We want a walking toy robot with lights and sound for our own range: a chunky armoured character in blue and white, about 250 mm tall. We'd have it made under contract, about 100,000 a year. It's a cheap toy, so cost matters a lot. The contract factory puts it together by hand, so it should be hard to wire or time it wrongly. The legs have to move when it walks and the arms should swing in turn. It should cross a metre of smooth table in under a minute without toppling. It carries a blaster in the right hand and something that spins on the left forearm. The head and the collar light up.

Kids will pose it. The arms should go up, the elbows bend, the head turn, and all of it should stay where it's put. They'll also hold the legs while it's running, wrench the arms and jam the spinning thing, then leave it switched on. None of that may break it or burn anything out. It has to take a drop from 850 mm and pass EN 71 and the electric toy standard, EN IEC 62115.

It runs on ordinary AA cells, at least 4 hours with everything going, and a child mustn't get at the cells without a tool. Keep it under 600 g with cells in. Our shelf carton is fixed at 240 wide, 120 deep and 300 high, and it has to go in standing up and fully assembled.

**Design reasoning**

I start with the loads. I estimate 450 g with cells, so the robot weighs 4.4 N, and a fall from 850 mm brings 0.45 × 9.81 × 0.85 = 3.75 J. The other loads come from children: a foot held or pulled, an arm forced round, a blocked spinner.

**Walking with both feet down**

A leg that lifts is the obvious way to walk. With the legs 56 mm apart, though, the nearest tyre edge is over 18 mm from the middle, so on one foot the robot topples unless the body sways or the feet wrap under each other. Powered wheels under dummy legs would be stable, but then the legs don't move. I keep both soles down and let them shuffle. Each foot has two free rollers that turn forward only. One foot holds while the other rolls ahead.

There is no knee. Each leg swings from the hip, 90 mm above the ankle, driven by a crank 24 mm over the hip. An eccentric with 2.5 mm throw works a fork on the thigh, which gives asin(2.5/24) = 6° each way and a foot travel of 2 × 90 × 2.5/24 = 18.8 mm. A steel link 11 mm behind the hip and ankle axes makes a parallelogram with the leg and keeps the sole flat.

A size 130 motor gives 0.74 mN m at 3,400 rpm. Four 10:30 stages make 81:1, so the crank turns at 42 rpm with 0.74 × 81 × 0.9⁴ = 39 mN m. Against that, a foot dragging with 0.3 of half the weight is 0.66 N, and the two legs together ask 2 × 0.66 × 90 × 2.5/24 = 12 mN m. The arms, at most 30 each at the shoulder, add 2 × 30 × 1.8/8.5 = 13, so the need is about 25. Three stages would give only 0.74 × 27 × 0.9³ = 15 mN m.

At 42 rpm the body gains two steps a turn, 26 mm/s. The ratchets have 12 teeth on a 14 mm tyre, so up to 3.7 mm of each step can be lost before a pawl catches. That still leaves 21 mm/s.

A child who pulls a foot with 20 N puts 20 × 90 × 2.5/24 = 188 mN m on the crank. At the output gear's 7.5 mm radius that is 25 N on one small acetal tooth. So the output gear runs free on its shaft, and a spring presses its notches on to a toothed disc, which should slip at about 55 mN m. The motor's stall is about 78 at the crank, so blocked legs make the clutch click and the motor keeps turning, while the cells give over 55/78 × 4.5 = 3.2 V. Below that it stalls. Its heat in both cases has to be worked out.

Both legs hang on one 6 mm steel rod. If a fall on one foot is stopped in 10 mm, the mean force is 375 N. It acts 11.2 mm outside the hip boss, and 375 × 11.2 / 21.2 mm³ = 198 MPa. A 4 mm rod would see 670 MPa and bend. The peak can be twice the mean, near 400 MPa, more than plain C10C can be counted on to bear. The rod needs a stronger steel, then a drop test.

**Arms that swing and get forced**

A pin with 1.8 mm throw on each crank pulls a link to a rocker on the shoulder, 8.5 mm from its axis, which swings the arm 12° each way. If arm and rocker were one piece, a wrenched arm would load those small pins directly. Instead the rocker is an open acetal ring with a spring finger, which clicks over eight notches on the arm's stub. I expect it to hold 100 mN m, where the raised right arm asks about 30.

The elbows get friction from O-rings squeezed round the trunnions. I estimate 70 mN m new and 45 aged, against 22 for the forearm with the blaster. A sponge washer does the same for the neck.

The spinner is a three-bladed polypropylene rotor of 44 mm radius. Driving it from the chest would take a shaft through shoulder and elbow, so it gets its own 12 × 10 × 15 mm motor in the forearm. The rotor runs on a headed steel pin, and a loose dog couples pin and motor, so that knocks on the blades stay out of the motor. Its leads pass through the hollow elbow trunnion and the hollow shoulder stub. A lug stops the left shoulder after about 300°, before they wind up. With 22 ohm in series with the motor's 20, a blocked rotor draws 4.5/42 = 0.11 A and the resistor sheds a quarter of a watt, so it must be a half-watt type. The motor takes nearly as much heat, and whether it can stay blocked is to be tested.

**Cells and wiring**

I allow 0.45 A at 4.5 V. Three AA cells of 2 Ah last 2/0.45 = 4.4 h. Two cells would need 0.67 A for the same power and last 3 h. The three lie side by side in the back, under a door with a tab at the top and one captive screw. Guard ribs keep a reversed cell off the plus contacts. A 0.75 A resettable fuse is soldered at the plus contact, before any wire.

The board stands before the gearbox (its sound chip and resistors aren't in the model yet), and a 27 mm speaker sits behind two slots in the chest. Clips on the gearbox's flanks hold the motors' and lamps' leads forward of the arm links. The sockets are keyed, and only the two lamps' plugs are alike; swapping them does no harm. Flats on the crank shaft set the cranks half a turn apart.

**Making it**

At 100,000 a year the body is injection moulded in its final colours, with no paint. The shells are ABS in halves, mostly 1.5 mm thick and 1.3 in the shins and foot covers. Most skins have 1° of draft or more, ribs and bores 0.6°. Visor and collar are smoked polycarbonate, so the red lamps shine through. The antennas are polypropylene, which bends. Gears, cranks, arm links, rockers and rollers are acetal; the gears and rollers turn on steel. The levelling links are stamped from 1.2 mm galvanised strip, and the rods and crank shaft are cold headed. Motors, switch, speaker, dowel pins, O-rings and plugs are bought. One type of screw, 2.6 × 8, serves in 44 places, everywhere but the battery door.

The gearbox is closed first, with motor, gears and both rods inside. The feet and legs are built up and pushed on to the hip rod, where a push-on ring in each thigh bites. This unit is laid in the rear torso, which already holds the rear collar; then come the board, arms, head and front collar, and the front torso closes over them with six screws from behind. For service the same six open it, with the hood left on. The legs don't come off their rod again without spoiling the rings.

**Against the brief**

- Height: met, 251 mm with the legs upright.
- Carton: height and width met, at 251 and 188 mm. Depth is met if it is packed with the arms at mid swing, at about 105 mm. With the right arm fully forward it is about 130, so the packer has to stop the crank in the right place. Nothing marks that place yet, so depth stays open until there is a mark or a packing gauge.
- Mass under 600 g: met on the 450 g estimate; to be weighed.
- A metre in a minute: 48 s by calculation at the worst ratchet loss; to be tested on real tables, as is toppling.
- Legs and arms swinging, blaster: met. Speaker and two lamps: placed and wired, but the board's circuit is still to be drawn. Spinner: open, as it turns only with its forearm raised.
- Poses: the arms go up in clicks of 45°, elbows bend 90°, the head turns 35° each way. Holding torques are to be tested. An elbow must be bent before its arm is turned over, or the forearm meets the leg.
- Held legs, wrenched arms, jammed spinner: each has its slip or its resistor, except at the end stops of the legs, left shoulder, elbows and neck, which take the whole wrench; to be tested.
- Four hours: not shown. The 4.4 h takes the full 2 Ah, and alkaline cells give less at 0.45 A. They must yield 1.8 Ah, or the current has to come down; to be tested on real cells.
- Tool for the cells: met, as the door's screw takes a cross-head driver.
- Hard to assemble wrongly: met for plugs and crank timing. Soldered lead ends can still be swapped and need a polarity check.
- 850 mm drop, EN 71, EN IEC 62115: to be tested. At about 2,000 rpm and 44 mm radius the blade tips run at 9 m/s, so I'd check the finger strike first.
- Cost: not costed.

Some weak spots remain. With the left forearm hanging, two rotor blades lie astride the shin, so the rotor stalls until the forearm is raised. The buyer has yet to say if that will do; if not, the rotor must shrink or move. The mould shut-offs at pelvis, collar and shin hems stand at only 0.6° and will need touching up, unless they get more angle before the moulds are cut, as they should. Nothing is sealed, so this is an indoor toy.

design.py (build123d, millimetres) builds the pieces and their assembly, and ends with product, the parts list, where each made piece names the folder of its shop programs. Part 1 of 4:

FILE: design.py
"""A 250 mm walking toy robot with sound and light, on three AA cells.

Left and right are the robot's own: its left is +x, its front is -y. A shell is a skin less a room, drawn along the axis
that its mould opens on. Outlines are corners (u, v) or (u, v, radius): (y, z) along X, (x, z) along Y, (x, y) along Z.
"""

import functools
import math
from bisect import bisect
from itertools import accumulate

from build123d import *


def rect(u0, u1, v0, v1, r=0.0):
    return [(u0, v0, r), (u1, v0, r), (u1, v1, r), (u0, v1, r)]


def flipped(corners, hand=-1):
    """The outline on that side of u = 0."""
    return [(hand * c[0], *c[1:]) for c in corners]


def paired(corners):
    """A whole outline from its half at u >= 0."""
    return [*corners, *(c for c in flipped(corners)[::-1] if c[0])]


def centred(rows):
    """Rows (v, half width, w0, w1, ...) as (v, u0, u1, w0, w1, ...)."""
    return [(r[0], -r[1], *r[1:]) for r in rows]


def polar(r, degrees):
    return r * math.cos(math.radians(degrees)), r * math.sin(math.radians(degrees))


# ---- Mouldings and screws
WALL = 1.5
THIN_WALL = 1.3  # shins and foot covers
RIB = 1.2
DRAFT = 1.0  # degrees, on skins
RIB_DRAFT = 0.6  # degrees, on ribs, bosses and bores
PLAY = 0.25  # between mouldings that move
FIT = 0.1  # between mouldings that stand
FAR = 45.0  # takes a cut or a rib through any wall
FRONT, REAR = -1, 1
INNER, OUTER = -1, 1
SCREW_D, SCREW_L, SCREW_HEAD_D, SCREW_HEAD_H = 2.6, 8.0, 4.9, 2.15  # thread-forming pan head
PILOT_D, CLEAR_D, BOSS_D, WELL_D, TUBE_D = 2.1, 2.9, 5.5, 5.4, 7.8
SPIGOT = 1.0  # each boss reaches this far into the other half and locates it
SCREW_SEAT = SPIGOT + WALL  # from the parting to the screw's head
PEG_D, SCORE_DEPTH = 2.4, 0.35

# ---- Skeleton
HIP_Z, CRANK_Z, SHOULDER_Z, NECK_Z = 22.0, 46.0, 85.0, 100.0  # over the crotch
LEG_X, ARM_X = 28.0, 62.0
LEG_L, ANKLE_Z, UPPER_ARM_L = 90.0, 32.5, 33.0
LINK_Y = 11.0  # the levelling link lies this far behind hip and ankle
THROW, ARM_THROW, ROCKER_R = 2.5, 1.8, 8.5  # the legs' eccentric, the arms' crank pin and the rocker's pin
LEFT, RIGHT = 1, -1
CRANK_PHASE = -math.degrees(math.atan(ROCKER_R / (SHOULDER_Z - CRANK_Z)))  # throws square to the arm links: legs at full stride, arms at mid swing
ECCENTRIC = {hand: polar(-hand * THROW, CRANK_PHASE) for hand in (LEFT, RIGHT)}  # half a turn apart: legs and arms swing in turn
CRANK_PIN = {hand: polar(-hand * ARM_THROW, CRANK_PHASE) for hand in (LEFT, RIGHT)}
STRIDE = {hand: -math.degrees(math.atan(y / (CRANK_Z - HIP_Z + z))) for hand, (y, z) in ECCENTRIC.items()}
HIP_SWING = math.degrees(math.asin(THROW / (CRANK_Z - HIP_Z)))
TORSO_Z = ANKLE_Z + LEG_L * math.cos(math.radians(STRIDE[LEFT])) - HIP_Z  # the crotch over the floor
NECK_TURN, ELBOW_BEND = 35, 90
RING_CORD = 1.5  # O-rings give the elbows their friction
ROD_D, PIN_D = 3.0, 2.0  # steel shafts and ISO 2338 pins
HIP_ROD_D, HIP_ROD_L, HIP_COLLAR_D = 6.0, 75.0, 8.0  # carries both legs
LINK_ROD_D, LINK_ROD_L, LINK_COLLAR_D = 4.0, 65.0, 5.4  # carries both levelling links
ROD_COLLAR_T, HIP_BOSS_D = 2.0, 9.6  # the rods' collars are shut in the gearbox, and its hip bosses in the pelvis

# ---- Helmet, about the neck. Rows: height, half width, front, back, fullness (or bevels)
HELMET_CAP = centred([(25, 18.5, -21.5, 19, 2.2), (32, 18.1, -21, 18.7, 2.2), (39, 16, -18, 16.5, 2.2), (45, 11.4, -12.5, 11.7, 2.1), (47.6, 6.2, -6.8, 6.4, 2), (48.3, 3, -3.3, 3.1, 2)])
HELMET_CHEEKS = centred([(13.8, 17.7, -15, 17, 2.3), (20, 17.9, -15.5, 18, 2.3), (27, 17.5, -15.5, 17.6, 2.3), (36, 13.5, -14, 13.5, 2.2)])
HELMET_JAW = centred([(6.3, 13.6, -19.5, 12.5, 6.3, 9), (13, 14.6, -20.5, 12.5, 6.6, 7.5), (25, 15, -19.3, 12, 7, 6), (33, 12.8, -16.8, 10, 6, 6), (37.5, 11, -15.5, 9, 6, 6)])
BROW = paired([(22, 20), (22, 25.5), (0, 33, 38)])
CREST = centred([(41, 6.8, -17.5, 14, 1, 1), (46.5, 6.1, -11.4, 11, 1, 1), (49.9, 5.6, -5, 6, 1, 1)])
CREST_RAIL = [(41.3, 4.8, 7.3, -17.9, 13.3, 0.6, 0.6), (47, 4, 6.5, -11.9, 11.5, 0.6, 0.6), (50.4, 3.8, 5.9, -5.5, 6.5, 0.6, 0.6)]
HELMET_LINE = (38.2, 35, 17)
CHIN_NOTCH, CHIN_NOTCH_Y = rect(-4.7, 4.7, 5, 7.6), -19.1
FACE = paired([(6.6, 12.2, 1), (10.9, 15, 1), (11.5, 26.3, 1), (6, 29.8, 1)])
HELMET_SCREWS = [(-6.6, 38), (6.6, 38)]
NECK_D, NECK_BORE, NECK_FLANGE_D, NECK_FOOT = 13.0, 9.4, 16.6, 2.05
NECK_LUG_W, NECK_LUG_R = 7.0, 11.5
NECK_RING_D, NECK_RING_T = 17.0, 2.0  # a sponge washer, squeezed by a third, gives the neck its friction
TIE_W, TIE_T, TIE_Y = 2.5, 1.0, -5.5  # holds the eye's leads to a screw boss
VISOR_FRONT = paired([(4.5, 13.6), (6.6, 15.4), (6.8, 26.3), (4.5, 28.4)])
VISOR_BACK_Y, VISOR_SIDE_Y, VISOR_Y = -10.5, -14.0, -18.0
VISOR_BROW_Z, VISOR_GILLS, VISOR_VENT = 23.6, (17.5, 19.7, 21.9), rect(0.6, 4.2, 14.4, 16, 0.4)
VISOR_EARS, VISOR_EAR_W = [(0, 9.9), (0, 32.3)], 5.0
LED_D, LED_FLANGE_D, LED_FLANGE_H, LED_H, LED_LEADS = 3.0, 3.8, 1.0, 5.15, 4.0  # T-1 lamp
EYE_LED = (0, -11.1, 20.5)

# ---- Torso, about the crotch. Rows: height, half width, front, back, fullness
CHEST = centred([(61, 31.6, -24.5, 20, 2.8), (66, 36.3, -27, 21, 2.7), (72, 40.4, -28.7, 22, 2.7), (84, 43, -29.5, 22.5, 2.7), (92, 42.2, -27.5, 22, 2.7), (97, 40, -24.3, 20.5, 2.6), (102.5, 34.5, -18.5, 18, 2.5), (106.5, 27, -12, 14, 2.4), (108.6, 17, -6.5, 8, 2.3)])
CHEST_HALF = 41.2
CHEST_ARCH = paired([(22, 57.5), (11, 75, 14)])
BREASTBONE = paired([(0, 63.6, 24), (12, 67, 0.6), (0, 72.6, 15)])
CHEST_LINES = [(87.7, 96), (80.8, 84.3)]  # height at the middle and at the side
CHEST_SLOTS, CHEST_SLOT_H = [(5.1, 83.7), (9.1, 78)], 1.2
CHEST_STUDS, CHEST_STUD_D = [(33.3, 71, -20.6), (26.6, 70.2, -25.3), (29, 65.6, -21.3)], 3.4
WAIST = centred([(39.5, 31.2, -21.5, 19, 2.8), (52, 30.8, -21.7, 19, 2.8), (60, 30.1, -22.5, 18.5, 2.8), (66, 29, -24.3, 17.5, 2.8), (72, 27, -25.3, 16, 2.8), (80, 23, -24.5, 14, 2.8)])
PELVIS = centred([(1.5, 9, -8, 8, 2.3), (4, 15, -14, 13, 2.4), (9, 19, -18, 17.4, 2.4), (16, 22, -20.5, 19.8, 2.3), (26, 25, -22, 21, 2.3), (33, 27.6, -23, 21.2, 2.3), (38, 32, -23.6, 21.3, 2.6), (41, 34, -23.8, 21.5, 2.8), (42.6, 34, -23.6, 21.3, 2.8)])
PELVIS_HALF, PELVIS_WALL_Z, PELVIS_LINE = 16.8, 29.5, rect(-0.3, 0.3, 3, 21)
NUB = [(0, -5.5), (2.9, -5.5, 2.5), (3.8, 2.6), (0, 2.6)]
THIGH_R = 16.5
BELLY_Y, BELLY_RECESS = -25.5, 1.0
BELLY_FOOT, BELLY_FOOT_Y = paired([(0, 9, 12), (12.5, 18.5, 10), (17.2, 42, 1), (11, 62.3, 1)]), -15.0
BELLY_FRAME = paired([(0, 27.7, 8), (10.2, 29.8, 2), (15.7, 42.2, 1), (10.4, 61.3, 1)])
BELLY = paired([(0, 29.3, 5), (9.1, 31.1, 0.6), (14, 42.3, 0.6), (9.2, 58.7, 0.6)])
BELLY_POSTS = [(0, 36), (0, 53)]
BELLY_RAIL_X, BELLY_RIB_PITCH, BELLY_LOUVRE = 6.0, 1.8, rect(-3.4, 3.4, 47.8, 58.2, 0.5)
WAIST_PANEL, PANEL_T = [(17.6, 42.9), (36, 42.9), (36, 60.4), (19.6, 60.4), (15.6, 66.6), (11.4, 62.8)], 1.2
WAIST_STEP = [(24.5, 43.4), (36, 43.4), (36, 59.9), (23.5, 59.9), (20.4, 52, 14)]
WAIST_STUDS, WAIST_STUD_D, WAIST_STUD_Y = [(30, 56.7), (29.6, 48.4)], 6.6, -16.0
WAIST_PEGS = [(19.6, 56.5), (21.5, 47)]
TORSO_SCREWS = [(hand * x, z) for x, z in ((28.5, 99.7), (32, 69), (7.5, 9.5)) for hand in (-1, 1)]
STUB_D, STUB_BORE, STUB_JOURNAL_D, STUB_PLAY = 13.0, 7.6, 10.6, 0.2  # the arm's stub turns in the chest's wall and, at its end, in a web
STUB_WEB_X, ROCKER_T, STUB_FLANGE_D, STUB_FLANGE_T = 25.6, 5.0, 17.0, 2.5
ROCKER_X = STUB_WEB_X + WALL + 0.3
STUB_FLANGE_X = ROCKER_X + ROCKER_T + 0.2
BULKHEAD_X = STUB_FLANGE_X + STUB_FLANGE_T + PLAY  # in the front shell, it keeps the arm in
STUB_LUG_HALF, STUB_LUG_R, ARM_STOP_Y, ARM_STOP_HALF = 2.5, 11.5, 8.85, 2.0  # a stop, one swing past the last click, keeps the left arm from winding up its leads
CASE_HALF, CASE_Y, CASE_TOP_Y, CASE_RIB_Z, CASE_PAD_Z = 15.0, 10.2, 11.9, 60.4, 88.0  # a rib behind the gearbox and a pad before it
SPEAKER_D, SPEAKER_T, SPEAKER_Y, SPEAKER_Z = 27.0, 4.5, -20.6, 76.0
BOARD, BOARD_T = paired([(15, -17, 1), (15, 9.6, 1), (22.2, 9.6, 1), (22.2, 16.4, 1)]), 1.2
BOARD_Y, BOARD_Z, BOARD_HOLES = -12.4, 48.0, [(-18.9, 13), (18.9, 13)]  # before the gearbox, on two posts of the rear shell
BOARD_POSTS = [(x, BOARD_Z + y) for x, y in BOARD_HOLES]

# ---- Collar, about the crotch
COLLAR = paired([(0, 91.3), (19.5, 91.3, 17.5), (19.5, 118)])[1:]
COLLAR_DECK, COLLAR_FOOT, COLLAR_TOP, COLLAR_BACK = 105.2, 96.6, 113.3, 17.3
COLLAR_WELL = paired([(17.7, 94.4, 15.5), (17.7, 120)])
COLLAR_BIB = centred([(90, 21, -25.3, 1, 3.2), (96, 21, -23.5, 1, 3), (101, 20.5, -19.8, 1, 2.8), (COLLAR_DECK, 19.5, -12.5, 1, 2.6)])
COLLAR_TAB, COLLAR_TAB_L, COLLAR_WEB_X = rect(17, 22.4, 102, 103.6), 4.0, 20.3
COLLAR_LED = (0, -12.2, 99.3)

# ---- Back pack, cell bay and switch
PACK, PACK_Y = rect(-25, 25, 30, 106, 4), 35.0
CELL_D, CELL_L, CELL_PITCH, CELL_Y = 14.3, 50.3, 14.7, 25.9  # IEC LR6 (AA), 14.5 x 50.5 at most
BAY_HALF, BAY_Z0, BAY_Z1, BAY_FLOOR = 22.1, 38.5, 95.5, 18.5
CONTACT_T, CONTACT_BACKING, CONTACT_HALF, CONTACT_H, CONTACT_TAIL_W = 0.3, 1.0, 6.5, 14.4, 3.0
BAY_ENDS = {1: BAY_Z0, -1: BAY_Z1}  # by the way that their contacts face
CELLS = [(-CELL_PITCH, -1), (0, 1), (CELL_PITCH, -1)]  # x, and the end that its plus lies on
CONTACT_RIB_X, GUARD_RIB_H, GUARD_RIB_PROUD = 3.3, 4.8, 0.6  # only a plus pip (1.0 at least) reaches past the guard ribs
DOOR_HALF, DOOR_Z0, DOOR_Z1, DOOR_TAB_HALF, DOOR_TAB_Z = 23.1, 31.0, 97.5, 8.5, 102.0
DOOR_BACK, DOOR_SWING, DOOR_RELIEF = PACK_Y - WALL - FIT, 9, 1.2  # its tab dips into a relief as its foot swings out
DOOR_RIBS = [(CELL_PITCH / 2, 3.8), (21.3, 3.0)]  # x and height: between the cells, and beside them
DOOR_SCREW, DOOR_SCREW_L, DOOR_GROOVE_D, DOOR_SHANK_L = (0, 34.7), 10.0, 1.9, 4.5
DOOR_CLIP_D, DOOR_CLIP_T, DOOR_GROOVE_W = 4.5, 0.5, 0.54  # DIN 6799, in the screw's groove
SWITCH_W, SWITCH_H, SWITCH_Y0, SWITCH_Y1, SWITCH_Z, SWITCH_KNOB, SWITCH_TRAVEL = 12.0, 6.0, 15.2, 21.5, 21.5, 3.0, 3.0
SWITCH_PAD = rect(-10, 10, 15.9, 37, 3)
FUSE_D, FUSE_T, FUSE_PITCH, FUSE_LEG, FUSE_Z = 6.9, 3.0, 5.0, 0.5, 84.5  # one leg is soldered to the plus contact's tail
LEAD_CLIP = (3.0, 56.0)  # holds the plus lead to the back of the bay

# ---- Hood of the back pack, and antennas
HOOD_TOP, HOOD_FRONT_Y, HOOD_BACK_Y = 119.0, 24.0, 40.0
HOOD = [(27.6, 106.1, 1), (25.5, 114, 20), (23.2, HOOD_TOP, 1.6)]
HOOD_SKIRT = [(23.5, 96, 2), (23.5, 106.1)]
HOOD_RIBS = [(25.9, 109), (25, 112.3), (23.8, 115.6)]
HOOD_SCREWS, HOOD_MOUNTS = [(-10, 112.5), (10, 112.5)], [(-14, 100.8), (14, 100.8)]
ANTENNA_X, ANTENNA_L = 19.8, 30.8
ANTENNA_BLADE = [(-0.7, 10), (2.3, 10), (1.3, ANTENNA_L, 1), (-1.8, ANTENNA_L, 1)]
ANTENNA_SLEEVE = [(-2.9, 0.1), (2.6, 0.1), (2.6, 8), (2.2, 13, 0.6), (-1.4, 13, 0.6)]
ANTENNA_KNOB = (2.2, 4.5)
ANTENNA_ROOT, ANTENNA_ROOT_HALF = rect(-2.2, 1.8, -2, 1), 2.1
ANTENNA_FOOT, ANTENNA_FOOT_HALF = rect(-5, 1.9, -4, -WALL - FIT), 3.3  # under the hood's roof on three sides

# ---- Upper arm, about the shoulder, as the left one. Rows: height, inner, outer, front, back, fullness (or bevels)
SHOULDER = [(-15.8, -14, 13.6, -11.5, 11.5, 3), (-12, -20.5, 17.2, -14.3, 14.3, 2.8), (-5, -23, 19.6, -16.3, 16.3, 2.8), (3, -23, 19.9, -16.8, 16.8, 2.8), (12, -20.6, 17, -14.6, 14.6, 2.8), (17.6, -14, 12.4, -11, 11, 3)]
SHOULDER_FACE = CHEST_HALF + PLAY - ARM_X
SHOULDER_CAP = [(12, -12.6, 12, -9.5, 9.5, 3.5, 3.5), (17.5, -12.6, 11.8, -9.3, 9.3, 3.5, 3.5), (21.4, -11.6, 10.7, -8.2, 8.2, 3.3, 3.3), (22.3, -10.5, 9.6, -7.2, 7.2, 3, 3)]
SHOULDER_SHIELD = paired([(12, -14, 10), (12.6, 10, 5)])
SHOULDER_PLATE = paired([(6.5, 2, 1), (8.2, 15, 1)])
SHOULDER_DOTS, SHOULDER_DOT_D = [(-3.7, 8.8, -18.6), (3.7, 8.8, -18.6), (0, 4.8, -19.5)], 2.8
SHOULDER_STUDS, SHOULDER_STUD_D, SHOULDER_STUD_Y = [(15.2, 6), (15.4, -3.5)], 7.0, 14.8
UPPER_ARM = centred([(-41.6, 10.8, -2.6, 2.6, 3), (-40, 12.1, -5.6, 5.6, 3.5), (-37, 12.7, -8, 8, 4), (-UPPER_ARM_L, 12.8, -9, 9, 4.2), (-10, 12.8, -9, 9, 4.2)])
TONGUE_HALF, TONGUE_R, TRUNNION_D, TRUNNION_X, RING_SEAT = 5.5, 9.0, 6.0, 9.0, 0.9
ELBOW_CAP = [(0, -13.6), (0.8, -13.6), (3.2, -13.2), (3.8, -12.2), (0, -12.2)]
UPPER_ARM_SCREWS = [(3, 3), (0, -18.8)]
STUB_END = STUB_WEB_X - ARM_X
DETENTS, DETENT_DEPTH, DETENT_FLOOR, DETENT_ANGLE = 8, 1.0, 1.2, 96  # notches round the stub

# ---- Forearms, about the elbow. Rows: height, half depth, toward -x, toward +x, fullness (or bevels)
FOREARM_TOP = -9.6
LEFT_FOREARM = centred([(-61.5, 12, -11.6, 12.9, 2.3), (-45, 13.2, -13, 14.2, 2.4), (-25, 13.6, -13.8, 14.5, 2.5), (-16, 11.5, -11.5, 11, 2.5)])
LEFT_PLATE = centred([(-36.5, 15, 0, 16.6, 2.5), (-22, 15.4, 0, 17.5, 2.5), (-19, 15, 0, 16.8, 2.5), (FOREARM_TOP, 12, 0, 11.2, 2.6)])
LEFT_CUFF = centred([(-46, 14.5, 0, 16, 2.5), (-40, 14.6, 0, 16.1, 2.5), (-34, 14.5, 0, 16, 2.5)])
LEFT_BOX = centred([(-41, 13.9, -14, 0, 4.5, 5), (-27, 15, -17.4, 0, 4.5, 5), (-18.5, 15, -17.6, 0, 4.5, 5)])
LEFT_STEP = centred([(-24, 13, -14.8, 0, 3.5, 3.5), (FOREARM_TOP, 11.6, -13, 0, 3.5, 3.5)])
LEFT_RIBS, LEFT_RIB_X, LEFT_RIB_R, ARM_RIB_D = (-22.5, -29, -34), 4.4, 13.0, 3.2
DIAL_Z, DIAL = -28.3, [(0, -17.9), (1, -17.9), (3.9, -17.6), (4.2, -16.9), (6.9, -16.6), (7.6, -14.6), (7.6, -11), (0, -11)]
POCKET, POCKET_X = rect(-30, -4.5, -58.8, -41.5), -3.6
PISTON, PISTON_X, PISTON_RINGS = rect(-10.4, 0, -54, -36), -10.6, (-42.6, -44.1, -45.6, -53.2)
WRIST = [(0, -66.4), (1, -66.4), (11.4, -65.7), (12.1, -64.4), (11.4, -63), (10.8, -62.6), (10.8, -58), (0, -58)]
ROTOR_WEB_Z, ROTOR_WEB_T, LEFT_SCREWS = -57.0, 1.8, [(0, -19), (6.3, -50.5)]
SPINNER_Z, SPINNER_L, SPINNER_W, SPINNER_H = -43.6, 15.0, 12.0, 10.0  # the rotor's motor: its face, and its can
SPINNER_NOSE_D, SPINNER_NOSE_L, SPINNER_SHAFT_D, SPINNER_SHAFT_L, SPINNER_TAG_Y = 4.0, 0.7, 1.0, 4.1, 3.6
DOG_D, DOG_T, DOG_GRIP, DOG_PLAY = 3.6, 1.12, 2.6, 0.55  # its blade turns the rotor's pin, and takes no thrust
RIGHT_FOREARM = centred([(-50.8, 14, -12.3, 15.2, 2.1), (-44, 13.8, -12.5, 14.8, 2.1), (-40, 14.8, -14.3, 16, 2.1), (-19, 15.3, -15, 16.2, 2.1), (-14, 14.5, -14.2, 15.3, 2.1), (FOREARM_TOP, 11.8, -11.3, 12.2, 2.3)])
RIGHT_COLLAR = centred([(-20, 16.5, 0, 17.7, 2.1), (-18, 17.2, 0, 18.6, 2.1), (-15.5, 17.2, 0, 18.6, 2.1), (-13.5, 16.4, 0, 17.6, 2.1), (-11.8, 14.6, 0, 15.5, 2.1)])
RIGHT_STRAP, RIGHT_SCREWS = rect(-17.7, 17.7, -30, -14.3), [(0, -25), (0, -42)]
GUARD = centred([(-48, 16, -15, 0, 2.1), (-37, 17.2, -17.7, 0, 2.1), (-22, 17.6, -18.8, 0, 2.1), (-10, 17.5, -18.4, 0, 2.1), (2, 15.5, -17.1, 0, 2.1), (12, 11, -15.2, 0, 2.1)])
GUARD_OUTLINE = paired([(10.5, -46.3, 2), (11.8, -30.5, 1), (20, -30), (20, -14.3), (11.5, -11.5, 9), (5.5, 5, 14), (0, 11.8, 2.5)])
GUARD_T, GUARD_RIBS = 2.0, (-22.6, -27.8, -33)
GUARD_SCREWS, GUARD_BOSS_X, GUARD_CUP_D = [(0, -16.5), (0, -33.5)], -8.8, 8.4  # driven from inside the forearm
GUARD_SPINE, GUARD_SPINE_X = rect(1.4, 2.6, -45, 8), -13.25  # two ribs seat it on the forearm and stiffen its tip

# ---- Rotor, about its top face
ROTOR_Z, ROTOR_R, ROTOR_H, ROTOR_BLADES, ROTOR_POSE = -66.8, 11.4, 14.6, 3, -1
BLADE = [(9, 6.6, 3.4), (22, 5.5, 2.3), (24, 4.8, 1.8), (29.5, 4, 1.3), (32, 4.7, 1.5), (42, 4, 1.1), (44, 3.1, 0.85)]  # radius, half chord, half rise
BLADE_Z, BLADE_T, BLADE_RIB, ROTOR_BAND_Z = -9.0, 1.6, [(10, 1.1), (27, 0.6)], -3.6  # the rib: radius, height
ROTOR_PIN_L, ROTOR_PIN_HEAD_D, ROTOR_PIN_HEAD_H, ROTOR_KNURL = 20.0, 5.2, 2.4, 5.5
ROTOR_PIN_Z, ROTOR_SLOT_W, ROTOR_SLOT_DEPTH = ROTOR_WEB_Z + 0.05, 1.2, 1.7

# ---- Fist, about the wrist, and blaster, about its barrel at the grip
FIST_Z = -51.0
FIST = centred([(-25, 10.5, -12.6, 10, 3, 3), (-22, 13, -15, 12.2, 4, 4), (-8.5, 13.2, -15.3, 14.2, 4, 4), (-0.1, 11.5, -9.5, 13.8, 4, 4)])
FINGERS, FINGER_W, FINGER_X = (-8.1, -2.7, 2.7, 8.1), 4.6, 14.0
FIST_STEM, FIST_STEM_X, FIST_FLANGE, FIST_SCREWS = 5.0, 4.0, 2.0, [(3.5, -14)]
BLASTER_Y, BLASTER_Z, GRIP_HALF, GRIP_X = -30.0, -15.0, 4.0, 3.5
SADDLE_Y = -7.0  # the rib in the fist that the grip's two flanges straddle
STOCK, STOCK_HALF = [(7.5, 4), (7.5, 35.8, 1), (-1.5, 37.2, 1), (-2, 31.5), (-8, 31, 1), (-8, 21, 1), (-4, 17.5), (-4, 4)], 6.6
BARREL_R, BARREL_END, BARREL_TOP = 8.8, -32.0, 13.7
BARREL_SCREWS, COVER_PEG_Z = [(0, 2), (0, -16)], -7.0
COVER_R, COVER_END = 10.3, -0.5
COVER_RIB = centred([(-18, 4.6, -11.5, 0, 4), (-10, 4.7, -14, 0, 4), (1, 4.7, -14.2, 0, 4), (10, 4.4, -11.3, 0, 3.5), (14.6, 3.6, -6, 0, 3)])
MUZZLE_R, MUZZLE_TOP, MUZZLE_TIP, MUZZLE_RINGS = 10.5, -24.0, -50.0, (-31.2, -35.4, -39.6)
MUZZLE_LUG, MUZZLE_LUG_D, MUZZLE_LUG_X = (0, -24.6), 8.0, 12.4
MUZZLE_SCALLOP, MUZZLE_STRAP_Y, MUZZLE_NUB_D = [(-12, -28.4), (-6.5, -26.6, 8), (-2.8, -22), (-12, -22)], 1.0, 3.6

# ---- Thigh, about the hip, as the left one. Rows: height, front, back, inner, outer, fullness
THIGH = [(-49, -13, 15.4, -10.4, 12, 3.2), (-24, -13, 15.4, -10.4, 12.1, 3.2), (-11, -15.6, 16, -10.4, 12.8, 3.2), (0, -THIGH_R, THIGH_R, -10.4, 12.9, 3.2), (8.5, -14.1, 14.1, -10.1, 12.2, 3), (14, -8.7, 8.7, -8.3, 9.8, 2.7), (15.3, -6, 6, -6.8, 8, 2.5)]
HIP_HUB_D, HIP_TUBE_D, HIP_PLAY, ROD_PLAY = 16.0, 10.4, 0.2, 0.15
HIP_RING_D, HIP_RING_T, HIP_RING_H, HIP_RING_X = 12.0, 0.25, 1.15, 0.75  # a push-on ring, shut in the thigh, bites the hip rod
ECCENTRIC_D, FORK_X0, FORK_X1 = 10.0, -10.6, -6.5  # the fork that the crank works stands on the thigh's inner wall
FORK, FORK_TOP = [(7, 2), (12.2, 7, 3), (11.8, 17, 20)], (9.3, 28.5)
LINK_T, LINK_W, LINK_PLAY, EYE_R = 1.2, 5.0, 0.05, 3.5  # steel strip
THIGH_SCREWS = [(-5, -13)]

# ---- Shin, about the floor under the ankle. Rows: height, front, back, inner, outer, bevels (or fullness)
SHIN = [(z, y0, y1, -half, half, cu, cw) for z, y0, y1, half, cu, cw in [(17, -25, 19, 20.2, 5, 3), (37.5, -21, 18, 18.9, 5, 3.3), (48, -17.5, 17, 16.6, 4, 3.7), (60, -16, 17, 15.6, 4, 3.6), (85, -17, 18.5, 16.6, 5, 4), (98.5, -17, 18.5, 15, 6, 4.5)]]
CALF = [(z, y0, y1, -half, half, 2.2) for z, y0, y1, half in [(39.5, -6, 12, 14), (46, -9.5, 20, 19), (56, -10, 25, 22.2), (65, -10.5, 26, 22), (73, -10.5, 23.5, 19.2), (82, -9, 16.5, 15.3), (88, -7, 12, 11)]]
CALF_STUDS, CALF_STUD_D = [(7, 72, 20.5), (7.5, 64.3, 23.3), (7.5, 56, 23.3)], 3.2
KNEE = [(z, y0, -8, -half, half, cu, 2.3) for z, y0, half, cu in [(65.6, -20, 11.8, 2.5), (68.4, -24.3, 13.2, 3), (73, -27, 14.3, 3), (96, -27, 14.3, 3), (101, -26.2, 12.9, 3), (105.5, -23.8, 10.2, 3), (108.6, -20.5, 7.4, 2)]]
KNEE_TAB, KNEE_TAB_HALF = [(-27, 101.2), (-25.2, 106, 6), (-21.6, 110.8, 1), (-17, 110.8, 1), (-17, 101.2)], 4.6
KNEE_RIDGE, KNEE_RIDGE_HALF = [(-26, 70.5), (-27.5, 73), (-27.5, 91), (-26, 92.5)], 1.0
KNEE_CHEEK, KNEE_CHEEK_X = [(-21.5, 76, 1), (-12, 73, 1), (-12, 91.5, 1), (-21.5, 91.5, 1)], 15.2
KNEE_SPINE, KNEE_GROOVES, KNEE_GROOVE_H, KNEE_GROOVE_DEPTH = 4.2, [74.8 + 5 * k for k in range(5)], 4.2, 0.8
SHIN_HEM = [(-60, 37.5), (-17.5, 37.5, 2), (-6, 20.3, 6), (6, 20.3, 6), (14.5, 37.5, 2), (60, 37.5), (60, -60), (-60, -60)]
ANKLE_HUB_D, ANKLE_HUB_X, ANKLE_PIN_L, HEEL_PIN_L = 15.8, 22.6, 40.0, 26.0
SHIN_SCREWS = [(-3, 91.5), (-3, 80.5), (-5, 47)]  # the upper two pass through the thigh

# ---- Foot, about the floor under the ankle, as the left one. Instep rows: y, half width, -, top, bevels
SOLE, SOLE_Z, SOLE_TOP, SOLE_WALL = paired([(0, -47.3, 150), (21.6, -45.6, 8), (24.7, -31, 30), (24.5, 39, 7)]), 1.0, 7.0, 1.9
SOLE_LUG_YS = (-27, 18)
SOLE_LUGS = [rect(14, 27.4, y - 6, y + 6, 4) for y in SOLE_LUG_YS]
FOOT_RIM, FOOT_DECK = SOLE_Z + WALL, 14.0
FOOT_SIDE, FOOT_SIDE_Z = rect(-21.4, 21.4, -16, 34, 4), 18.3
LUG_STUD_X, LUG_STUD_D, LUG_STUD_PITCH, SIDE_STUD, SIDE_STUD_D = 23.2, 3.6, 4.4, (18.6, -12.4), 2.4
DECK_RIBS = [rect(16, 20.4, y, y + 1.2) for y in (-24, -21.6, -19.2)]
INSTEP = centred([(-42.6, 15.4, 0, 14.4, 2.5, 2.5), (-24, 17, 0, 23.3, 4, 8.5), (-17, 17.2, 0, 32.6, 4.8, 13), (-7, 16.4, 0, 35.6, 2, 3), (-4.5, 16.4, 0, 35.6, 2, 3), (13, 16.4, 0, 35.6, 2, 3), (15, 16.4, 0, 35.6, 2, 3), (21, 15.4, 0, 27, 3, 6), (34.5, 15, 0, 19.5, 3, 3)])
INSTEP_CHEEK, INSTEP_GAP, INSTEP_RIBS = [(22.4, rect(6.2, 12.7, -24.9, -11, 0.8)), (34.4, rect(6.7, 12, -17.4, -12, 0.8))], 6.4, 5
FOOT_SCREWS, FOOT_JOINT_Z = [(0, -38.7), (-16, 27.3), (16, 27.3)], 6.2
ROLLER_YS, TYRE_D, DRUM_D, ROLLER_HALF, AXLE_L = (-27, 22), 14.0, 10.0, 9.9, 24.0
RATCHET_TEETH, RATCHET_ROOT, RATCHET_TIP, RATCHET_W, PAWL_Y = 12, 4.1, 5.2, 3.0, 10.0
TYRE_W = 2 * ROLLER_HALF - RATCHET_W - 1.4
TYRE_X = RATCHET_W - ROLLER_HALF + 1 + TYRE_W / 2
PAWL = [polar(RATCHET_ROOT + 0.12, 58.5), polar(RATCHET_TIP + 0.5, 58.5), (3.6, 7.8, 1), (8.4, 6.6, 1.5), (11, 1.7), (9, 0), (5.7, 2.6, 3)]  # about the roller's axle
PAWL_LIFT, PAWL_STOP, PAWL_STOP_Z = 14, rect(-11.5, 11.5, 4.6, 6.2), 15.75  # a rib of the cover keeps each pawl from falling over
CRADLE_X, TOWER_T = 10.2, 1.4

# ---- Gearbox, about the crotch: four greased spur stages of 3 to 1 in a column over the crank
MODULE, PINION_TEETH, WHEEL_TEETH, SHIFT, BACKLASH, PRESSURE_ANGLE = 0.5, 10, 30, 0.3, 0.08, 20
CENTRES = MODULE * (PINION_TEETH + WHEEL_TEETH) / 2
THIRD_Z, SECOND_Z, FIRST_Z, MOTOR_Z = (CRANK_Z + k * CENTRES for k in (1, 2, 3, 4))
WHEEL_W, PINION_W, GEAR_BORE, GEAR_PIN_L, GEAR_PIN_X = 2.6, 3.5, 2.1, 24.0, -15.5
FIRST_X, SECOND_X, THIRD_X = (WALL + 0.3 - CASE_HALF + k * PINION_W for k in range(3))  # where each gear's wheel starts
OUTPUT_X, CLUTCH_X, CLUTCH_R, CLUTCH_TEETH, CLUTCH_TOOTH_H = 1.2, -2.6, 6.0, 6, 0.7
THIRD_END = OUTPUT_X + WHEEL_W + 0.8
GATE_WELL, GATE_WELL_D, GATE_WELL_DEPTH = (4.8, 0), 2.4, 0.5  # keeps the gate's vestige off the gearbox's wall
SHAFT_HALF, SHAFT_COLLAR_X, SHAFT_COLLAR_D, SHAFT_COLLAR_T = 20.8, 11.0, 7.8, 1.2
SHAFT_JOURNAL_D, SHAFT_SEAT_D, SHAFT_BODY_D, SHAFT_FLAT = 3.3, 3.6, 4.2, 1.1  # each bore clears the steps before its own; the flats lie in one plane
SPRING_WIRE, SPRING_D, SPRING_COILS, SPRING_FREE = 0.7, 7.8, 3.5, 10.4  # the clutch slips at 55 mN m, short of the motor's stall at 78
SPRING_L = SHAFT_COLLAR_X - OUTPUT_X - WHEEL_W
ARM_LINK_T, CRANK_PIN_D, ARM_LINK_PLAY = 2.5, 3.6, 0.2
ARM_LINK_X = STUB_WEB_X - 0.4 - ARM_LINK_T / 2
ARM_LINK_L = math.hypot(ROCKER_R, SHOULDER_Z - CRANK_Z, ARM_THROW)
CRANK_X0, CRANK_X1 = CASE_HALF + 0.3, ARM_LINK_X - ARM_LINK_T / 2 - 0.3
ROCKER_RING_R, ROCKER_TURN = 9.7, 360 / DETENTS  # its pin stands one notch round from the side opposite the nose
FINGER_T, FINGER_Y, FINGER_ROOT, FINGER_TIP, FINGER_SLOT, FINGER_PRELOAD = 2.5, -7.1, -11.0, 2.9, 1.9, 0.3  # holds 100 mN m; the raised right arm asks 30
NOSE_LEAD, NOSE_LEAD_L = 0.5, 1.0  # lifts the finger as the rocker goes on the stub
MOTOR_X, MOTOR_L, MOTOR_W, MOTOR_H = SECOND_X + WHEEL_W + 2, 25.0, 20.1, 15.1  # FA-130
MOTOR_NOSE_D, MOTOR_NOSE_L, MOTOR_TAIL_D, MOTOR_TAIL_L, MOTOR_SHAFT_L, MOTOR_TAG = 6.15, 1.7, 10.0, 2.0, 9.4, (2.5, 6.2)
PINION_X, PINION_FLOOR, PINION_ROOM_D = MOTOR_X - MOTOR_SHAFT_L - 0.9, 0.9, 7.4  # its blind bore stops on the shaft's end, under a dome in the wall
LINK_KEEPER_X = MOTOR_X + MOTOR_L + FIT + WALL  # the motor's housing keeps the left arm link on its pin, a rib the right
CASE_SCREWS = [(-11.4, FIRST_Z - CENTRES / 2), (11.4, FIRST_Z - CENTRES / 2), (0, 32.4)]
CASE_FOOT = [(-5.2, 26, 3), (-5.2, HIP_Z - 5.2, 5), (LINK_Y + 3.9, HIP_Z - 5.2, 4.5), (LINK_Y + 3.9, 27, 3)]
CASE_SIDE = [(CASE_Y, 34, 3), (CASE_Y, 64, 1), (15.3, 68, 3), (15.3, 74, 3), (CASE_TOP_Y, 78, 1), (CASE_TOP_Y, MOTOR_Z + 9.4, 5)]
CASE = [*CASE_FOOT, *paired(CASE_SIDE)]
CASE_CLIP, CASE_CLIP_X = (-10.6, 76.0), 20.6  # a slot on each side holds the leads forward of the links

# ---- Cell contacts
TAIL_DROP, TAIL_L, TAIL_BEND_R, TAIL_HOLE_D, TAIL_HOLE_END = WALL + 2 * FIT, 4.5, 0.3, 1.4, 1.5  # through the bay's floor, then bent over
CELL_SPRING_WIRE, CELL_SPRING_D, CELL_SPRING_COILS, CELL_SPRING_FREE = 0.45, 4.8, 4, 8.0  # 3.5 N on the shortest LR6 (49.2)
CELL_SPRING_L = BAY_Z1 - BAY_Z0 - 2 * (CONTACT_BACKING + CONTACT_T) - CELL_L

# ---- Wires, 28 AWG, and their plugs
WIRE_D = 0.9
PICO, PH = (1.25, 3.0, 0.75, 4.45, 3.5, 1.1), (2.0, 3.9, 1.35, 6.25, 4.8, 2.0)  # PicoBlade and PH sockets: pitch, ends, back, mouth, height, plug's grip
SOCKET_WALL, PLUG_DEPTH = 0.6, 3.4
SOCKETS = {  # series, ways, middle of the pins on the board, and whether the mouth is up or down; only the lamps' plugs are alike
    "supply": (PH, 3, (-5, -10.8), -1), "speaker": (PH, 2, (5, -10.8), -1), "motor": (PICO, 3, (3.5, 6.2), 1),
    "rotor": (PICO, 4, (11, 6.2), 1), "eye": (PICO, 2, (-11.5, 6.2), 1), "collar": (PICO, 2, (-5.8, 6.2), 1),
}


# ======== Shapes that the pieces are built from


def spot(axis, u, v, w):
    """The point at (u, v) across that axis and w along it."""
    return Vector({"X": (w, u, v), "Y": (u, w, v), "Z": (u, v, w)}[axis])


def lean(length, degrees=RIB_DRAFT):
    return abs(length) * math.tan(math.radians(degrees))


def shrunk(corners, inset):
    """The outline moved inward, its arcs on the same centres."""
    points = [complex(*c[:2]) for c in corners]
    turn = math.copysign(1, sum((a.conjugate() * b).imag for a, b in zip(points, points[1:] + points[:1])))
    moved = []
    for a, b, c, corner in zip(points[-1:] + points[:-1], points, points[1:] + points[:1], corners):
        p, q = (b - a) / abs(b - a), (c - b) / abs(c - b)
        at = b + 1j * turn * (p + q) * inset / (1 + (p.conjugate() * q).real)
        r = corner[2] if len(corner) > 2 else 0
        moved.append((at.real, at.imag, r and max(r - inset * math.copysign(1, turn * (p.conjugate() * q).imag), 0.2)))
    return moved


def loop(corners, place):
    """The closed wire of an outline; place puts (u, v) in space."""
    points, bends, edges = [place(*c[:2]) for c in corners], [], []
    for a, b, c, corner in zip(points[-1:] + points[:-1], points, points[1:] + points[:1], corners):
        p, q, r = (a - b).normalized(), (c - b).normalized(), corner[2] if len(corner) > 2 else 0
        half = math.acos(max(p.dot(q), -1)) / 2
        bends.append((b + p * (r / math.tan(half)), b + (p + q).normalized() * (r / math.sin(half) - r), b + q * (r / math.tan(half))) if r else (b, b))
    for bend, following in zip(bends, bends[1:] + bends[:1]):
        if len(bend) == 3:
            edges.append(Edge.make_three_point_arc(*bend))
        if (following[0] - bend[-1]).length > 1e-5:
            edges.append(Edge.make_line(bend[-1], following[0]))
    return Wire(edges)


def sheet(axis, corners, w=0.0):
    """An outline as a face at w."""
    return Face(loop(corners, lambda u, v: spot(axis, u, v, w)))


def stack(axis, *levels):
    """A ruled loft through levels (w, outline)."""
    return Solid.make_loft([loop(corners, lambda u, v: spot(axis, u, v, w)) for w, corners in levels], ruled=True)


def prism(axis, corners, w0, w1, inset=0.0, draft=DRAFT, edge=0.0):
    """An outline extruded from w0 to w1, narrowing by the draft (a negative one widens), its far edge bevelled."""
    if not draft and not edge:
        return Solid.extrude(sheet(axis, shrunk(corners, inset), w0), spot(axis, 0, 0, w1 - w0))
    top = inset + lean(w1 - w0, draft)
    bevel = [(w1 - math.copysign(edge, w1 - w0), shrunk(corners, top))] if edge else []
    return stack(axis, (w0, shrunk(corners, inset)), *bevel, (w1, shrunk(corners, top + edge)))


def rib(axis, corners, tip, root):
    """A rib, or a cut that opens toward root: the outline is its size at the tip."""
    return prism(axis, corners, tip, root, draft=-RIB_DRAFT)


def turned(axis, at, profile):
    """A profile (r, w) or (r, w, radius) revolved about the axis through at."""
    section = Face(loop(profile, lambda r, w: spot(axis, at[0] + 0.8 * r, at[1] + 0.6 * r, w)))
    return Solid.revolve(section, 360, Axis(spot(axis, *at, 0), spot(axis, 0, 0, 1)))


def rod(axis, at, d, w0, w1, draft=0.0, hole=0.0, edge=0.0):
    """A pin or tube, d across at w0 and growing by the draft toward w1; edge is a lead-in at w0."""
    tip = [(d / 2 - edge, w0), (d / 2, w0 + math.copysign(edge, w1 - w0))] if edge else [(d / 2, w0)]
    return turned(axis, at, [(hole / 2, w0), *tip, (d / 2 + lean(w1 - w0, draft), w1), (hole / 2, w1)])


def bore(axis, at, d, mouth, floor):
    """A cored hole, d across at its floor and drafted toward its mouth."""
    return rod(axis, at, d, floor, mouth, RIB_DRAFT)


def boss(axis, at, tip, root, d=BOSS_D, hole=PILOT_D):
    """A drafted tube: d across with that hole at its tip."""
    return turned(axis, at, [(hole / 2, tip), (d / 2, tip), (d / 2 + lean(root - tip), root), (hole / 2 - lean(root - tip), root)])


def peg(axis, at, tip, root):
    """Goes into a hole of PEG_D, to be cemented."""
    return rod(axis, at, PEG_D - 1.5 * FIT, tip, root, RIB_DRAFT, edge=0.3)


def stud(axis, at, d, tip, root):
    """A round-headed rivet that stands along the mould's pull."""
    return turned(axis, at, [(0, tip), (d / 2, tip, 0.45 * d), (d / 2 + lean(root - tip, DRAFT), root), (0, root)])


def blind_bore(d, floor, mouth):
    """A straight seat along z for a pressed shaft, with a lead-in."""
    way = math.copysign(1, mouth - floor)
    return turned("Z", (0, 0), [(0, floor), (d / 2, floor), (d / 2, mouth - 0.3 * way), (d / 2 + 0.4, mouth + 0.1 * way), (0, mouth + 0.1 * way)])


def half_space(axis, side, at=0.0):
    return prism(axis, rect(-200, 200, -200, 200), at, at + side * 100, draft=0)


def eased(rows, count, curved=True):
    """Rows at even steps, on curves that pass through the given ones and never overshoot them."""
    steps = [math.hypot(b[0] - a[0], max(abs(q - p) for p, q in zip(a[1:4], b[1:4]))) for a, b in zip(rows, rows[1:])]
    rates = [[(q - p) / h for p, q in zip(a, b)] for a, b, h in zip(rows, rows[1:], steps)]
    slopes = [rates[0], *([2 * p * q / (p + q) if p * q > 0 else 0 for p, q in zip(a, b)] for a, b in zip(rates, rates[1:])), rates[-1]]
    run, out = [0, *accumulate(steps)], []
    for i in range(count):
        k = min(bisect(run, s := run[-1] * i / (count - 1)), len(steps)) - 1
        t, h = (s - run[k]) / steps[k], steps[k]
        ways = (slopes[k], slopes[k + 1]) if curved else (rates[k], rates[k])
        out.append([(1 + 2 * t) * (1 - t) ** 2 * a + t * (1 - t) ** 2 * h * p + t * t * (3 - 2 * t) * b + t * t * (t - 1) * h * q for a, b, p, q in zip(rows[k], rows[k + 1], *ways)])
    return out


def inside(rows, side, inset, shut, curved, mid):
    """Rows (v, u0, u1, height, ...) of the half on that side, a wall of inset further in; shut says which ends have a wall."""
    rows = [(*r[:3], side * (r[3 + (side > 0)] - mid), *r[5:]) for r in rows]
    if not inset:
        return rows
    fine, sign = eased(rows, 240, curved), math.copysign(1, inset)
    first, last = (rows[k][0] + way * (inset if wall else -abs(inset) / 3) for k, way, wall in zip((0, -1), (1, -1), shut))
    out = []
    for v in [first, *(r[0] for r in (fine[::8] if curved else rows[1:-1]) if first + 0.3 < r[0] < last - 0.3), last]:
        near = [(r, math.sqrt(max(inset ** 2 - (r[0] - v) ** 2, 0))) for r in fine if abs(r[0] - v) <= abs(inset) + 1e-6]
        sizes = [way * sign * min(way * sign * r[i] - reach for r, reach in near) for i, way in ((1, -1), (2, 1), (3, 1))]
        out.append((v, *sizes, *min(fine, key=lambda r: abs(r[0] - v))[4:]))
    return out


def station(axis, rows, v, side, mid):
    """Places a section: the end ones lean in, so that flat ends have draft too."""
    tilt = lean(1, DRAFT) * (rows[0][0] + rows[-1][0] - 2 * v) / (rows[-1][0] - rows[0][0])
    return lambda u, h: spot(axis, u, v + tilt * h, mid + side * h)

def hull(axis, rows, side, inset=0.0, shut=(True, True), mid=0.0, count=16):
    """The half of a smooth body on that side of its parting, lofted through rows (v, u0, u1, w0, w1, n); n is 2 for an
    ellipse and 4 for a full section. With an inset it is the room inside, which runs a little past the parting."""
    rows, wires, past = eased(inside(rows, side, inset, shut, True, mid), count), [], max(inset, 0) / 3
    for k, (v, u0, u1, h, n) in enumerate(rows):
        a, b = rows[max(k - 1, 0)], rows[min(k + 1, count - 1)]
        steep = min(math.hypot(1, max(abs(b[1] - a[1]), abs(b[2] - a[2])) / max(b[0] - a[0], 0.01)), 4)
        place, half, slope = station(axis, rows, v, side, mid), (u1 - u0) / 2, lean(steep * (h + past), 1.5)
        turns = [(math.cos(t * math.pi / 200), math.sin(t * math.pi / 200) ** (2 / n) if 0 < t < 200 else 0) for t in range(201)]
        fine = [place(u0 + half + (half - slope * rise) * math.copysign(abs(c) ** (2 / n), c), (h + past) * rise - past) for c, rise in turns]
        run = [0, *accumulate((q - p).length for p, q in zip(fine, fine[1:]))]
        marks = [(bisect(run, s := run[-1] * i / 12) - 1, s) for i in range(1, 12)]
        points = [fine[0], *(fine[i] + (fine[i + 1] - fine[i]) * ((s - run[i]) / (run[i + 1] - run[i])) for i, s in marks), fine[-1]]
        ways = [(place(-slope, way * (h + past)) - place(0, 0)).normalized() * (run[-1] / 12) for way in (1, -1)]
        wires.append(Wire([Edge.make_spline(points, ways, parameters=list(range(13)), scale=False), Edge.make_line(fine[-1], fine[0])]))
    return Solid.make_loft(wires)


def facets(axis, rows, side, inset=0.0, shut=(True, True), mid=0.0, r=0.0, count=0):
    """The same for faceted armour: rows (v, u0, u1, w0, w1, cu, cw) with corners bevelled by cu and cw, and eased by r.
    With a count of sections it flows from row to row."""
    rows, wires, past = inside(rows, side, inset, shut, bool(count), mid), [], max(inset, 0) / 3
    for v, u0, u1, h, cu, cw in eased(rows, count) if count else rows:
        k = max(1 + inset * (math.hypot(cu, cw) - cu - cw) / (cu * cw), 0.3)
        cu, cw, ease = k * cu, min(k * cw, 0.9 * h), 0 if inset > 0 else r
        up, base = lean(h - cw, DRAFT), lean(past, DRAFT)
        corners = [(u1 + base, -past), (u1 - up, h - cw, ease), (u1 - cu, h, ease), (u0 + cu, h, ease), (u0 + up, h - cw, ease), (u0 - base, -past)]
        wires.append(loop(corners, station(axis, rows, v, side, mid)))
    return Solid.make_loft(wires, ruled=not count)


def score(middle, edge, half, width=0.6):
    """An arc across the front, for a scored line: its height at the middle, and at half to each side."""
    r = (half ** 2 + (edge - middle) ** 2) / (2 * (edge - middle))
    return rod("Y", (0, middle + r), 2 * abs(r) + width, -6, -FAR, hole=2 * abs(r) - width)


def united(first, *others):
    return first.fuse(*others) if others else first


def grow(*solids):
    """Adds features to the part being built."""
    add(list(solids))


def carve(*solids):
    """Cuts features from the part being built."""
    add(list(solids), mode=Mode.SUBTRACT)


def hollow(room, *kept):
    """Hollows the part being built; what is kept stays in the room as its ribs and bosses."""
    carve(room.cut(*kept) if kept else room)


def bosses(axis, sites, side, heads, mid=0.0):
    """Screw bosses of the half on that side: wells if the screws' heads lie in it, else tubes with a pilot hole."""
    tip, root = mid - side * SPIGOT, mid + side * FAR
    return [rod(axis, at, TUBE_D, tip, root, RIB_DRAFT) if heads else boss(axis, at, tip, root) for at in sites]


def screw_seats(axis, sites, side, heads, mid=0.0):
    """Finishes the bosses at the parting: spigots on one half; sockets, clearance holes and counterbores in the other."""
    if heads:
        socket, well = BOSS_D / 2 + FIT / 2, WELL_D / 2
        steps = [(0, -1), (socket, -1), (socket, SPIGOT), (CLEAR_D / 2, SPIGOT), (CLEAR_D / 2, SCREW_SEAT), (well, SCREW_SEAT), (well + lean(FAR), FAR), (0, FAR)]
        carve(*(turned(axis, at, [(r, mid + side * w) for r, w in steps]) for at in sites))
    else:
        grow(*(rod(axis, at, BOSS_D - FIT / 2, mid - side * SPIGOT, mid, hole=PILOT_D, edge=0.3) for at in sites))


def tie(axis, at, way, side, half=2.3, mid=0.0):
    """Joins the boss at that site to the wall close beside it, toward the angle way."""
    along, beside = complex(*polar(1, way)), complex(*polar(1, way + 90))
    corners = [complex(*at) + along * a + beside * b for a, b in ((1.7, -half + 0.4), (2.3, -half), (6, -half), (6, half), (2.3, half), (1.7, half - 0.4))]
    return rib(axis, [(c.real, c.imag) for c in corners], mid + side * 0.5, mid + side * FAR)


def mirrored(part):
    """The same piece for the robot's other side."""
    with BuildPart() as other:
        add(part.mirror(Plane.YZ))
    return other.part


# ======== Head


def helmet_skin(side, inset=0.0):
    cap = hull("Y", HELMET_CAP, side, inset) - prism("Y", BROW, -2 * side, side * FAR, -inset, -DRAFT)
    return united(cap, hull("Y", HELMET_CHEEKS, side, inset), facets("Y", HELMET_JAW, side, inset, r=1.5), facets("Y", CREST, side, inset))


def neck_bore():
    return rod("Z", (0, 0), NECK_BORE, -FAR, HELMET_JAW[0][0] + 2 * WALL)


def face_window():
    return rib("Y", FACE, VISOR_BACK_Y, -FAR)


def helmet_half(side):
    """Cap, cheeks, jaw guard and crest, on half of the hollow, flanged neck."""
    r, top = (NECK_D - FIT) / 2, NECK_FOOT + WALL
    with BuildPart() as helmet:
        grow(helmet_skin(side))
        grow(*(facets("Y", [(z, *sorted((hand * a, hand * b)), *rest) for z, a, b, *rest in CREST_RAIL], side) for hand in (-1, 1)))
        neck = [(0, NECK_FOOT - 0.5), (NECK_FLANGE_D / 2, NECK_FOOT + 0.1), (NECK_FLANGE_D / 2, top - 0.1), (r, top), (r, HELMET_JAW[0][0] + 1), (0, HELMET_JAW[0][0] + 1)]
        grow(turned("Z", (0, 0), neck) & half_space("Y", side))
        posts = [rod("Y", at, VISOR_EAR_W - 0.8, VISOR_BACK_Y - RIB, -FAR, RIB_DRAFT) for at in VISOR_EARS] if side == FRONT else []
        hollow(helmet_skin(side, WALL), *bosses("Y", HELMET_SCREWS, side, side == REAR), *posts)
        carve(neck_bore())
        screw_seats("Y", HELMET_SCREWS, side, side == REAR)
    return helmet.part


def make_helmet_front():
    with BuildPart() as helmet:
        add(helmet_half(FRONT))
        carve(face_window(), rib("Y", CHIN_NOTCH, CHIN_NOTCH_Y, -FAR))
        carve(score(*HELMET_LINE) - hull("Y", HELMET_CAP, FRONT, SCORE_DEPTH))
        grow(*(peg("Y", at, VISOR_BACK_Y + 1, VISOR_BACK_Y - RIB) for at in VISOR_EARS))
    return helmet.part


def make_helmet_rear():
    with BuildPart() as helmet:
        add(helmet_half(REAR))
        grow(prism("Y", rect(-NECK_LUG_W / 2, NECK_LUG_W / 2, NECK_FOOT + 0.2, NECK_FOOT + WALL - 0.1), NECK_D / 2 + 1, NECK_LUG_R))  # the neck's stop lug
    return helmet.part


def visor_skin(inset=0.0):
    rim = shrunk(FACE, PLAY + inset)
    return stack("Y", (VISOR_BACK_Y + inset, [c[:2] for c in rim]), (VISOR_SIDE_Y + inset / 2, [c[:2] for c in shrunk(rim, 0.1)]), (VISOR_Y + inset, shrunk(VISOR_FRONT, inset / 2)))


def led_socket(at, root):
    return boss("Y", (at[0], at[2]), at[1] - LED_FLANGE_H, root, LED_D + 2 * RIB, LED_D + 1.2 * FIT)


def make_visor():
    """The smoked face: brow band, gills on the cheeks, vents in the chin, two ears, and a socket for its lamp."""
    with BuildPart() as visor:
        grow(visor_skin())
        grow(visor_skin(-0.01).moved(Pos(0, -0.5, 0)) & prism("Y", paired([(6.5, VISOR_BROW_Z), (10.4, VISOR_BROW_Z + 2), (5.6, 28.7)]), VISOR_SIDE_Y + 1, VISOR_Y - 1))
        for hand in (-1, 1):
            grow(*(stack("Y", (VISOR_SIDE_Y, flipped([(7, z - 1), (10.2, z + 0.6), (10.2, z + 1.6), (7, z)], hand)), (VISOR_Y + 0.7, flipped([(7.1, z - 0.9), (7.9, z - 0.5), (7.9, z + 0.3), (7.1, z - 0.1)], hand))) for z in VISOR_GILLS))
        grow(prism("Y", rect(-VISOR_EAR_W / 2, VISOR_EAR_W / 2, VISOR_EARS[0][1] - 1.7, VISOR_EARS[1][1] + 2.4, 1), VISOR_BACK_Y, VISOR_BACK_Y - RIB, draft=0))
        hollow(visor_skin(WALL), led_socket(EYE_LED, -FAR))
        carve(*(rib("Y", flipped(VISOR_VENT, hand), VISOR_Y + 0.5, -FAR) for hand in (-1, 1)))
        carve(rod("Y", VISOR_EARS[1], PEG_D, 0, -FAR), prism("Y", rect(-PEG_D / 2, PEG_D / 2, 0, VISOR_EARS[0][1] + PEG_D / 2, 1.1), 0, -FAR, draft=0))
    return visor.part


# ======== Torso


def pack_block(inset=0.0):
    return prism("Y", PACK, 4, PACK_Y - inset, inset, edge=0 if inset else 0.6)


def bay(grown=0.0):
    return rib("Y", shrunk(rect(-BAY_HALF, BAY_HALF, BAY_Z0, BAY_Z1), -grown), BAY_FLOOR - grown, FAR)


@functools.cache
def torso_skin(side, inset=0.0):
    """Chest plate over waist and pelvis; in front the belly's frame, behind the back pack and the switch's pad."""
    chest = hull("Y", CHEST, side, inset, count=20) & prism("Y", rect(-CHEST_HALF, CHEST_HALF, 0, 120), -2 * side, side * FAR, inset)
    if side == FRONT:
        chest -= prism("Y", CHEST_ARCH, -13, -FAR, -inset, -DRAFT)
        face = BELLY_Y + inset + BELLY_RECESS * bool(inset)
        extras = [stack("Y", (BELLY_FOOT_Y + 2 * inset, shrunk(BELLY_FOOT, 1.4 * inset)), (face, shrunk(BELLY_FRAME, 1.2 * inset)))]
    else:
        extras = [pack_block(inset), prism("Y", SWITCH_PAD, 10, SWITCH_Y1 + WALL - inset, inset, edge=0 if inset else 0.6)]
    return united(chest, hull("Y", WAIST, side, inset, (False, True), count=16), hull("Y", PELVIS, side, inset, count=20), *extras)


def torso_notches(side):
    """Openings at the parting: legs, the gearbox's hip bosses, shoulders and the collar's tabs; behind, a slot for the link rod."""
    r, rod_r, cuts = THIGH_R + 0.7, LINK_ROD_D / 2 + FIT / 2, [rod("X", (0, HIP_Z), HIP_BOSS_D + FIT, -LEG_X, LEG_X)]
    for hand in (-1, 1):
        arch = prism("X", paired([(r + 4, -10), (r - 1.5, HIP_Z + r, r - 3)]), hand * 10, hand * 200, draft=0)
        cuts.append(arch & rib("Y", flipped(rect(PELVIS_HALF, 200, -20, 60), hand), side * 25, -2 * side))
        cuts.append(rod("X", (0, SHOULDER_Z), STUB_D + STUB_PLAY, hand * STUB_FLANGE_X, hand * 200))
        cuts.append(rib("Y", flipped(shrunk(COLLAR_TAB, -FIT), hand), side * COLLAR_TAB_L, -side))
    if side == FRONT:
        return cuts
    slot = [(-1, HIP_Z - rod_r - 0.13), (LINK_Y + rod_r, HIP_Z - rod_r, 2), (LINK_Y + rod_r, HIP_Z + rod_r, 2), (-1, HIP_Z + rod_r + 0.13)]
    return [*cuts, prism("X", slot, -LEG_X, LEG_X, draft=0), prism("Z", collar_plan(), COLLAR_FOOT + 1, 200, -PLAY, 0)]


def web_notches(side):
    """The stubs' inner bearings; behind them the rockers' pins pass through to the arm links."""
    cuts = []
    for hand in (-1, 1):
        x0, x1 = hand * (STUB_WEB_X - 1), hand * (ROCKER_X + 1)
        cuts.append(rod("X", (0, SHOULDER_Z), STUB_JOURNAL_D + STUB_PLAY, x0, x1))
        if side == REAR:
            half, end = CRANK_PIN_D / 2 + ARM_THROW + 0.4, ROCKER_R + CRANK_PIN_D / 2 + 0.4
            cuts.append(prism("X", [(0, SHOULDER_Z - half - 0.15), (end, SHOULDER_Z - half, 1.5), (end, SHOULDER_Z + half, 1.5), (0, SHOULDER_Z + half + 0.15)], x0, x1, draft=0))
    return cuts


def collar_plan():
    return paired([(COLLAR[0][0] + 0.05, -5), (COLLAR[0][0] - 0.55, COLLAR_BACK, 13)])


def torso_ribs(side):
    """Pelvis walls, and webs for the stubs and the collar's tabs. In front a bulkhead behind each stub's flange, keepers for the
    arm links, pads on the gearbox and the left arm's stop; behind, the gearbox's cradle and a keeper for the right arm link."""
    ribs, keeper = [], ARM_LINK_X + ARM_LINK_T / 2 + 0.4
    both = [(rect(CASE_HALF + 0.35, 30, -5, PELVIS_WALL_Z), -1), (rect(STUB_WEB_X, STUB_WEB_X + WALL, SHOULDER_Z - 9.5, SHOULDER_Z + 9.5), -1), (rect(COLLAR_WEB_X, COLLAR_WEB_X + WALL, 99.5, 112), -1)]
    if side == FRONT:
        both += [(rect(BULKHEAD_X, BULKHEAD_X + WALL, SHOULDER_Z - 10, SHOULDER_Z + 10), -1), (rect(keeper, keeper + RIB, CRANK_Z - 3, CRANK_Z + 4), -1), (rect(11, CASE_HALF, CASE_PAD_Z, CASE_PAD_Z + RIB), CASE_TOP_Y - 0.05)]
        both += [(rect(BULKHEAD_X + 0.5, FAR, z - RIB / 2, z + RIB / 2), 0.5) for z in (SHOULDER_Z - 8.5, SHOULDER_Z + 8.5)]
        ribs.append(rib("Y", rect(STUB_FLANGE_X + 0.3, BULKHEAD_X + 0.5, SHOULDER_Z - ARM_STOP_HALF, SHOULDER_Z + ARM_STOP_HALF), -ARM_STOP_Y, -FAR))
    else:
        both += [(rect(13, 18.5, CASE_RIB_Z, CASE_RIB_Z + RIB), CASE_Y), (rect(CASE_HALF + FIT, 18.5, CASE_RIB_Z, CASE_RIB_Z + RIB), CASE_Y - 3)]
        ribs.append(rib("Y", rect(-LINK_KEEPER_X, WALL - LINK_KEEPER_X, SHOULDER_Z - 7, SHOULDER_Z + 4), 5, FAR))
    ribs += [rib("Y", flipped(corners, hand), side * tip, side * FAR) for corners, tip in both for hand in (-1, 1)]
    return [*ribs, *(tie("Y", at, 90 - math.copysign(way, at[0]), side, 2.4 if side == FRONT else 3.6) for at, way in zip(TORSO_SCREWS, (30, 30, 130, 130)))]
